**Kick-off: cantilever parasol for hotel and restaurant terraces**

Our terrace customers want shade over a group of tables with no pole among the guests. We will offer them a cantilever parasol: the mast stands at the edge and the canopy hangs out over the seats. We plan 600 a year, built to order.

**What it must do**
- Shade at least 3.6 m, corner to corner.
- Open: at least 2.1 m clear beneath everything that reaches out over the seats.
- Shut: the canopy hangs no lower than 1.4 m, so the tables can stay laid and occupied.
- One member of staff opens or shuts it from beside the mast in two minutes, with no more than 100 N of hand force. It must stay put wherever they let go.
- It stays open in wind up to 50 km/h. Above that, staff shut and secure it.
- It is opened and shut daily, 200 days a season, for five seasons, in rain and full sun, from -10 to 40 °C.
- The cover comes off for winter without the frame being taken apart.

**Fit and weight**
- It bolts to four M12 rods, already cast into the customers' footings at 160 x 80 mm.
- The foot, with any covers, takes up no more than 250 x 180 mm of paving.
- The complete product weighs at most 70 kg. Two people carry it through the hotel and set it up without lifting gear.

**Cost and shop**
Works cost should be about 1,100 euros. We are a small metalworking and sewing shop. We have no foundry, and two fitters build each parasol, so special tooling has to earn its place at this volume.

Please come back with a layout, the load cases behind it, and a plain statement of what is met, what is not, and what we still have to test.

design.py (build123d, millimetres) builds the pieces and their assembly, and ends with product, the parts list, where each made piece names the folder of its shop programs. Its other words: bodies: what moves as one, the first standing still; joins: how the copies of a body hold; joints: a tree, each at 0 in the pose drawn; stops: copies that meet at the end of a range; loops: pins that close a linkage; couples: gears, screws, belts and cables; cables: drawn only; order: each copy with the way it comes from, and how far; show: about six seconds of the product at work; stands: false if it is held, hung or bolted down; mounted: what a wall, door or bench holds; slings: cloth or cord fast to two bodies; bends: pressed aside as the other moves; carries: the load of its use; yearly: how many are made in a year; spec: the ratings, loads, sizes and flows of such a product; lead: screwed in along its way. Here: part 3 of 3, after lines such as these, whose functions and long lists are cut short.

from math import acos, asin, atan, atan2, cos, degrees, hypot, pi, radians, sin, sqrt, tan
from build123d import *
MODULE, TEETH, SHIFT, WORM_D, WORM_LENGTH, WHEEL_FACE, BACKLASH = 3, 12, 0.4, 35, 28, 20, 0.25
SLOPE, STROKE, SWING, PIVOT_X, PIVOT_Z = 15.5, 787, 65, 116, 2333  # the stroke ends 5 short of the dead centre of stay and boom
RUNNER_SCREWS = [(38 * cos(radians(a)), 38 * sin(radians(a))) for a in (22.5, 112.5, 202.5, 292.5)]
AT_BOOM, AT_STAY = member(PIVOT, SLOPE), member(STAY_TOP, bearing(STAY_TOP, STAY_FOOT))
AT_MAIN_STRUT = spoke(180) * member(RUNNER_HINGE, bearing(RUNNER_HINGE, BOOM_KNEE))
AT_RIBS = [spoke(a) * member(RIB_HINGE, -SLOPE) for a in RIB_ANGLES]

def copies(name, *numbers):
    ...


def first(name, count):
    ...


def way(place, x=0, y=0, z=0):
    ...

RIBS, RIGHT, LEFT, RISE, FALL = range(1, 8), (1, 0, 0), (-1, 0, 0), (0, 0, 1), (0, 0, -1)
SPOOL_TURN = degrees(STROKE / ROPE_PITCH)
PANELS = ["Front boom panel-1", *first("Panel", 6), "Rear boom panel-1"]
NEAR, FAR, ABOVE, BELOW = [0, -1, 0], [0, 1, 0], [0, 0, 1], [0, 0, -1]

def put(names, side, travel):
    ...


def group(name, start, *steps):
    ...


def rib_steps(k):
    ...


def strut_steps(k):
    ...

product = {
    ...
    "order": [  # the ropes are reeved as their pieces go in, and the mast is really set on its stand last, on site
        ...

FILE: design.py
        group("crown sheave", "Sheave pin-2", put("Sheave-6", NEAR, 30)),
        group("crown", "Crown-1", put("Centre tube-1", BELOW, 40), put("Tube pin-1", RIGHT, 70), put("@crown sheave", ABOVE, 40),
              put("Tube mouth-1", BELOW, 30), put("Mouth pin-1", RIGHT, 25)),
        put("@crown", RIGHT, 80), put("Pivot pin-3", NEAR, 70), put("Pivot clip-3", LEFT, 20),
        *[step for k in RIBS for step in rib_steps(k)],

        put("Crown plate-1", ABOVE, 30), put(first("Plate screw", 4), ABOVE, 20),
        group("runner top", "Runner top-1", put("Peg-1", ABOVE, 30)), put("@runner top", BELOW, 80),
        *[step for k in RIBS for step in strut_steps(k)],
        group("main strut", "Main strut-1", put("Strut end-1", way(AT_MAIN_STRUT, -1), 50), put("Strut end-2", way(AT_MAIN_STRUT, 1), 50),
              put("Plug pin-3, Plug pin-4, Strut pin-8", NEAR, 35)),
        put("@main strut", BELOW, 60), put("Joint pin-15", NEAR, 35),
        put("Runner bowl-1", BELOW, 40),
        *[{"put": [screw], "path": [[0, 0, 45], [20 * x, 20 * y, 0]]} for screw, (x, y) in zip(first("Runner screw", 4), RUNNER_SCREWS)],
        group("cover", PANELS[-1], *[put(panel, ABOVE, 30) for panel in PANELS[-2::-1]], put(first("Collar", 2), ABOVE, 30), put(first("Rib tape", 7), BELOW, 30)),
        put("@cover", ABOVE, 600),  # the stay passes through the open zip; zip and ties are sewn on beforehand, and shut now
        put("Zip-1", ABOVE, 30), put(first("Boom tie", 2), way(AT_BOOM, z=-1), 70),
        *[put(f"Rib tie-{k}", way(AT_RIBS[k - 1], z=-1), 40) for k in RIBS],
        *[put(names, way(AT_RIBS[k - 1], z=1), 20) for k in RIBS for names in (copies("Washer", k, k + 7), f"Stud-{k}, Crown stud-{k}")],
        put("Washer-15", way(AT_BOOM, z=1), 20), put("Boom stud-1", way(AT_BOOM, z=1), 20),
        put("Top cap-1", ABOVE, 30), put(first("Top cap screw", 2), BELOW, 75),
    ],
    "show": [{"move": {"crank": SPOOL_TURN * TEETH}, "seconds": 6}],
    # 60 km/h is 170 Pa: 0.4 of that down or 0.8 up on the canopy's 11.3 m2, and 200 N across it; put on the crown
    "carries": [{"on": ["Crown-1"], "newtons": 770}],

    "spec": {"size": [None, 4000, 3070], "grams": 60000, "mates": [["Base plate-1", "holes 160 x 80"]],
             "loads": [{"on": "Crown-1", "newtons": 1540, "way": ABOVE}, {"on": "Crown-1", "newtons": 200, "way": FAR}],
             "work": [{"drive": "crank", "by": "hand", "out": "carriage", "travel": STROKE, "newtons": 750}]},
    "stands": False,
    "mounted": ["Base plate-1"],
}
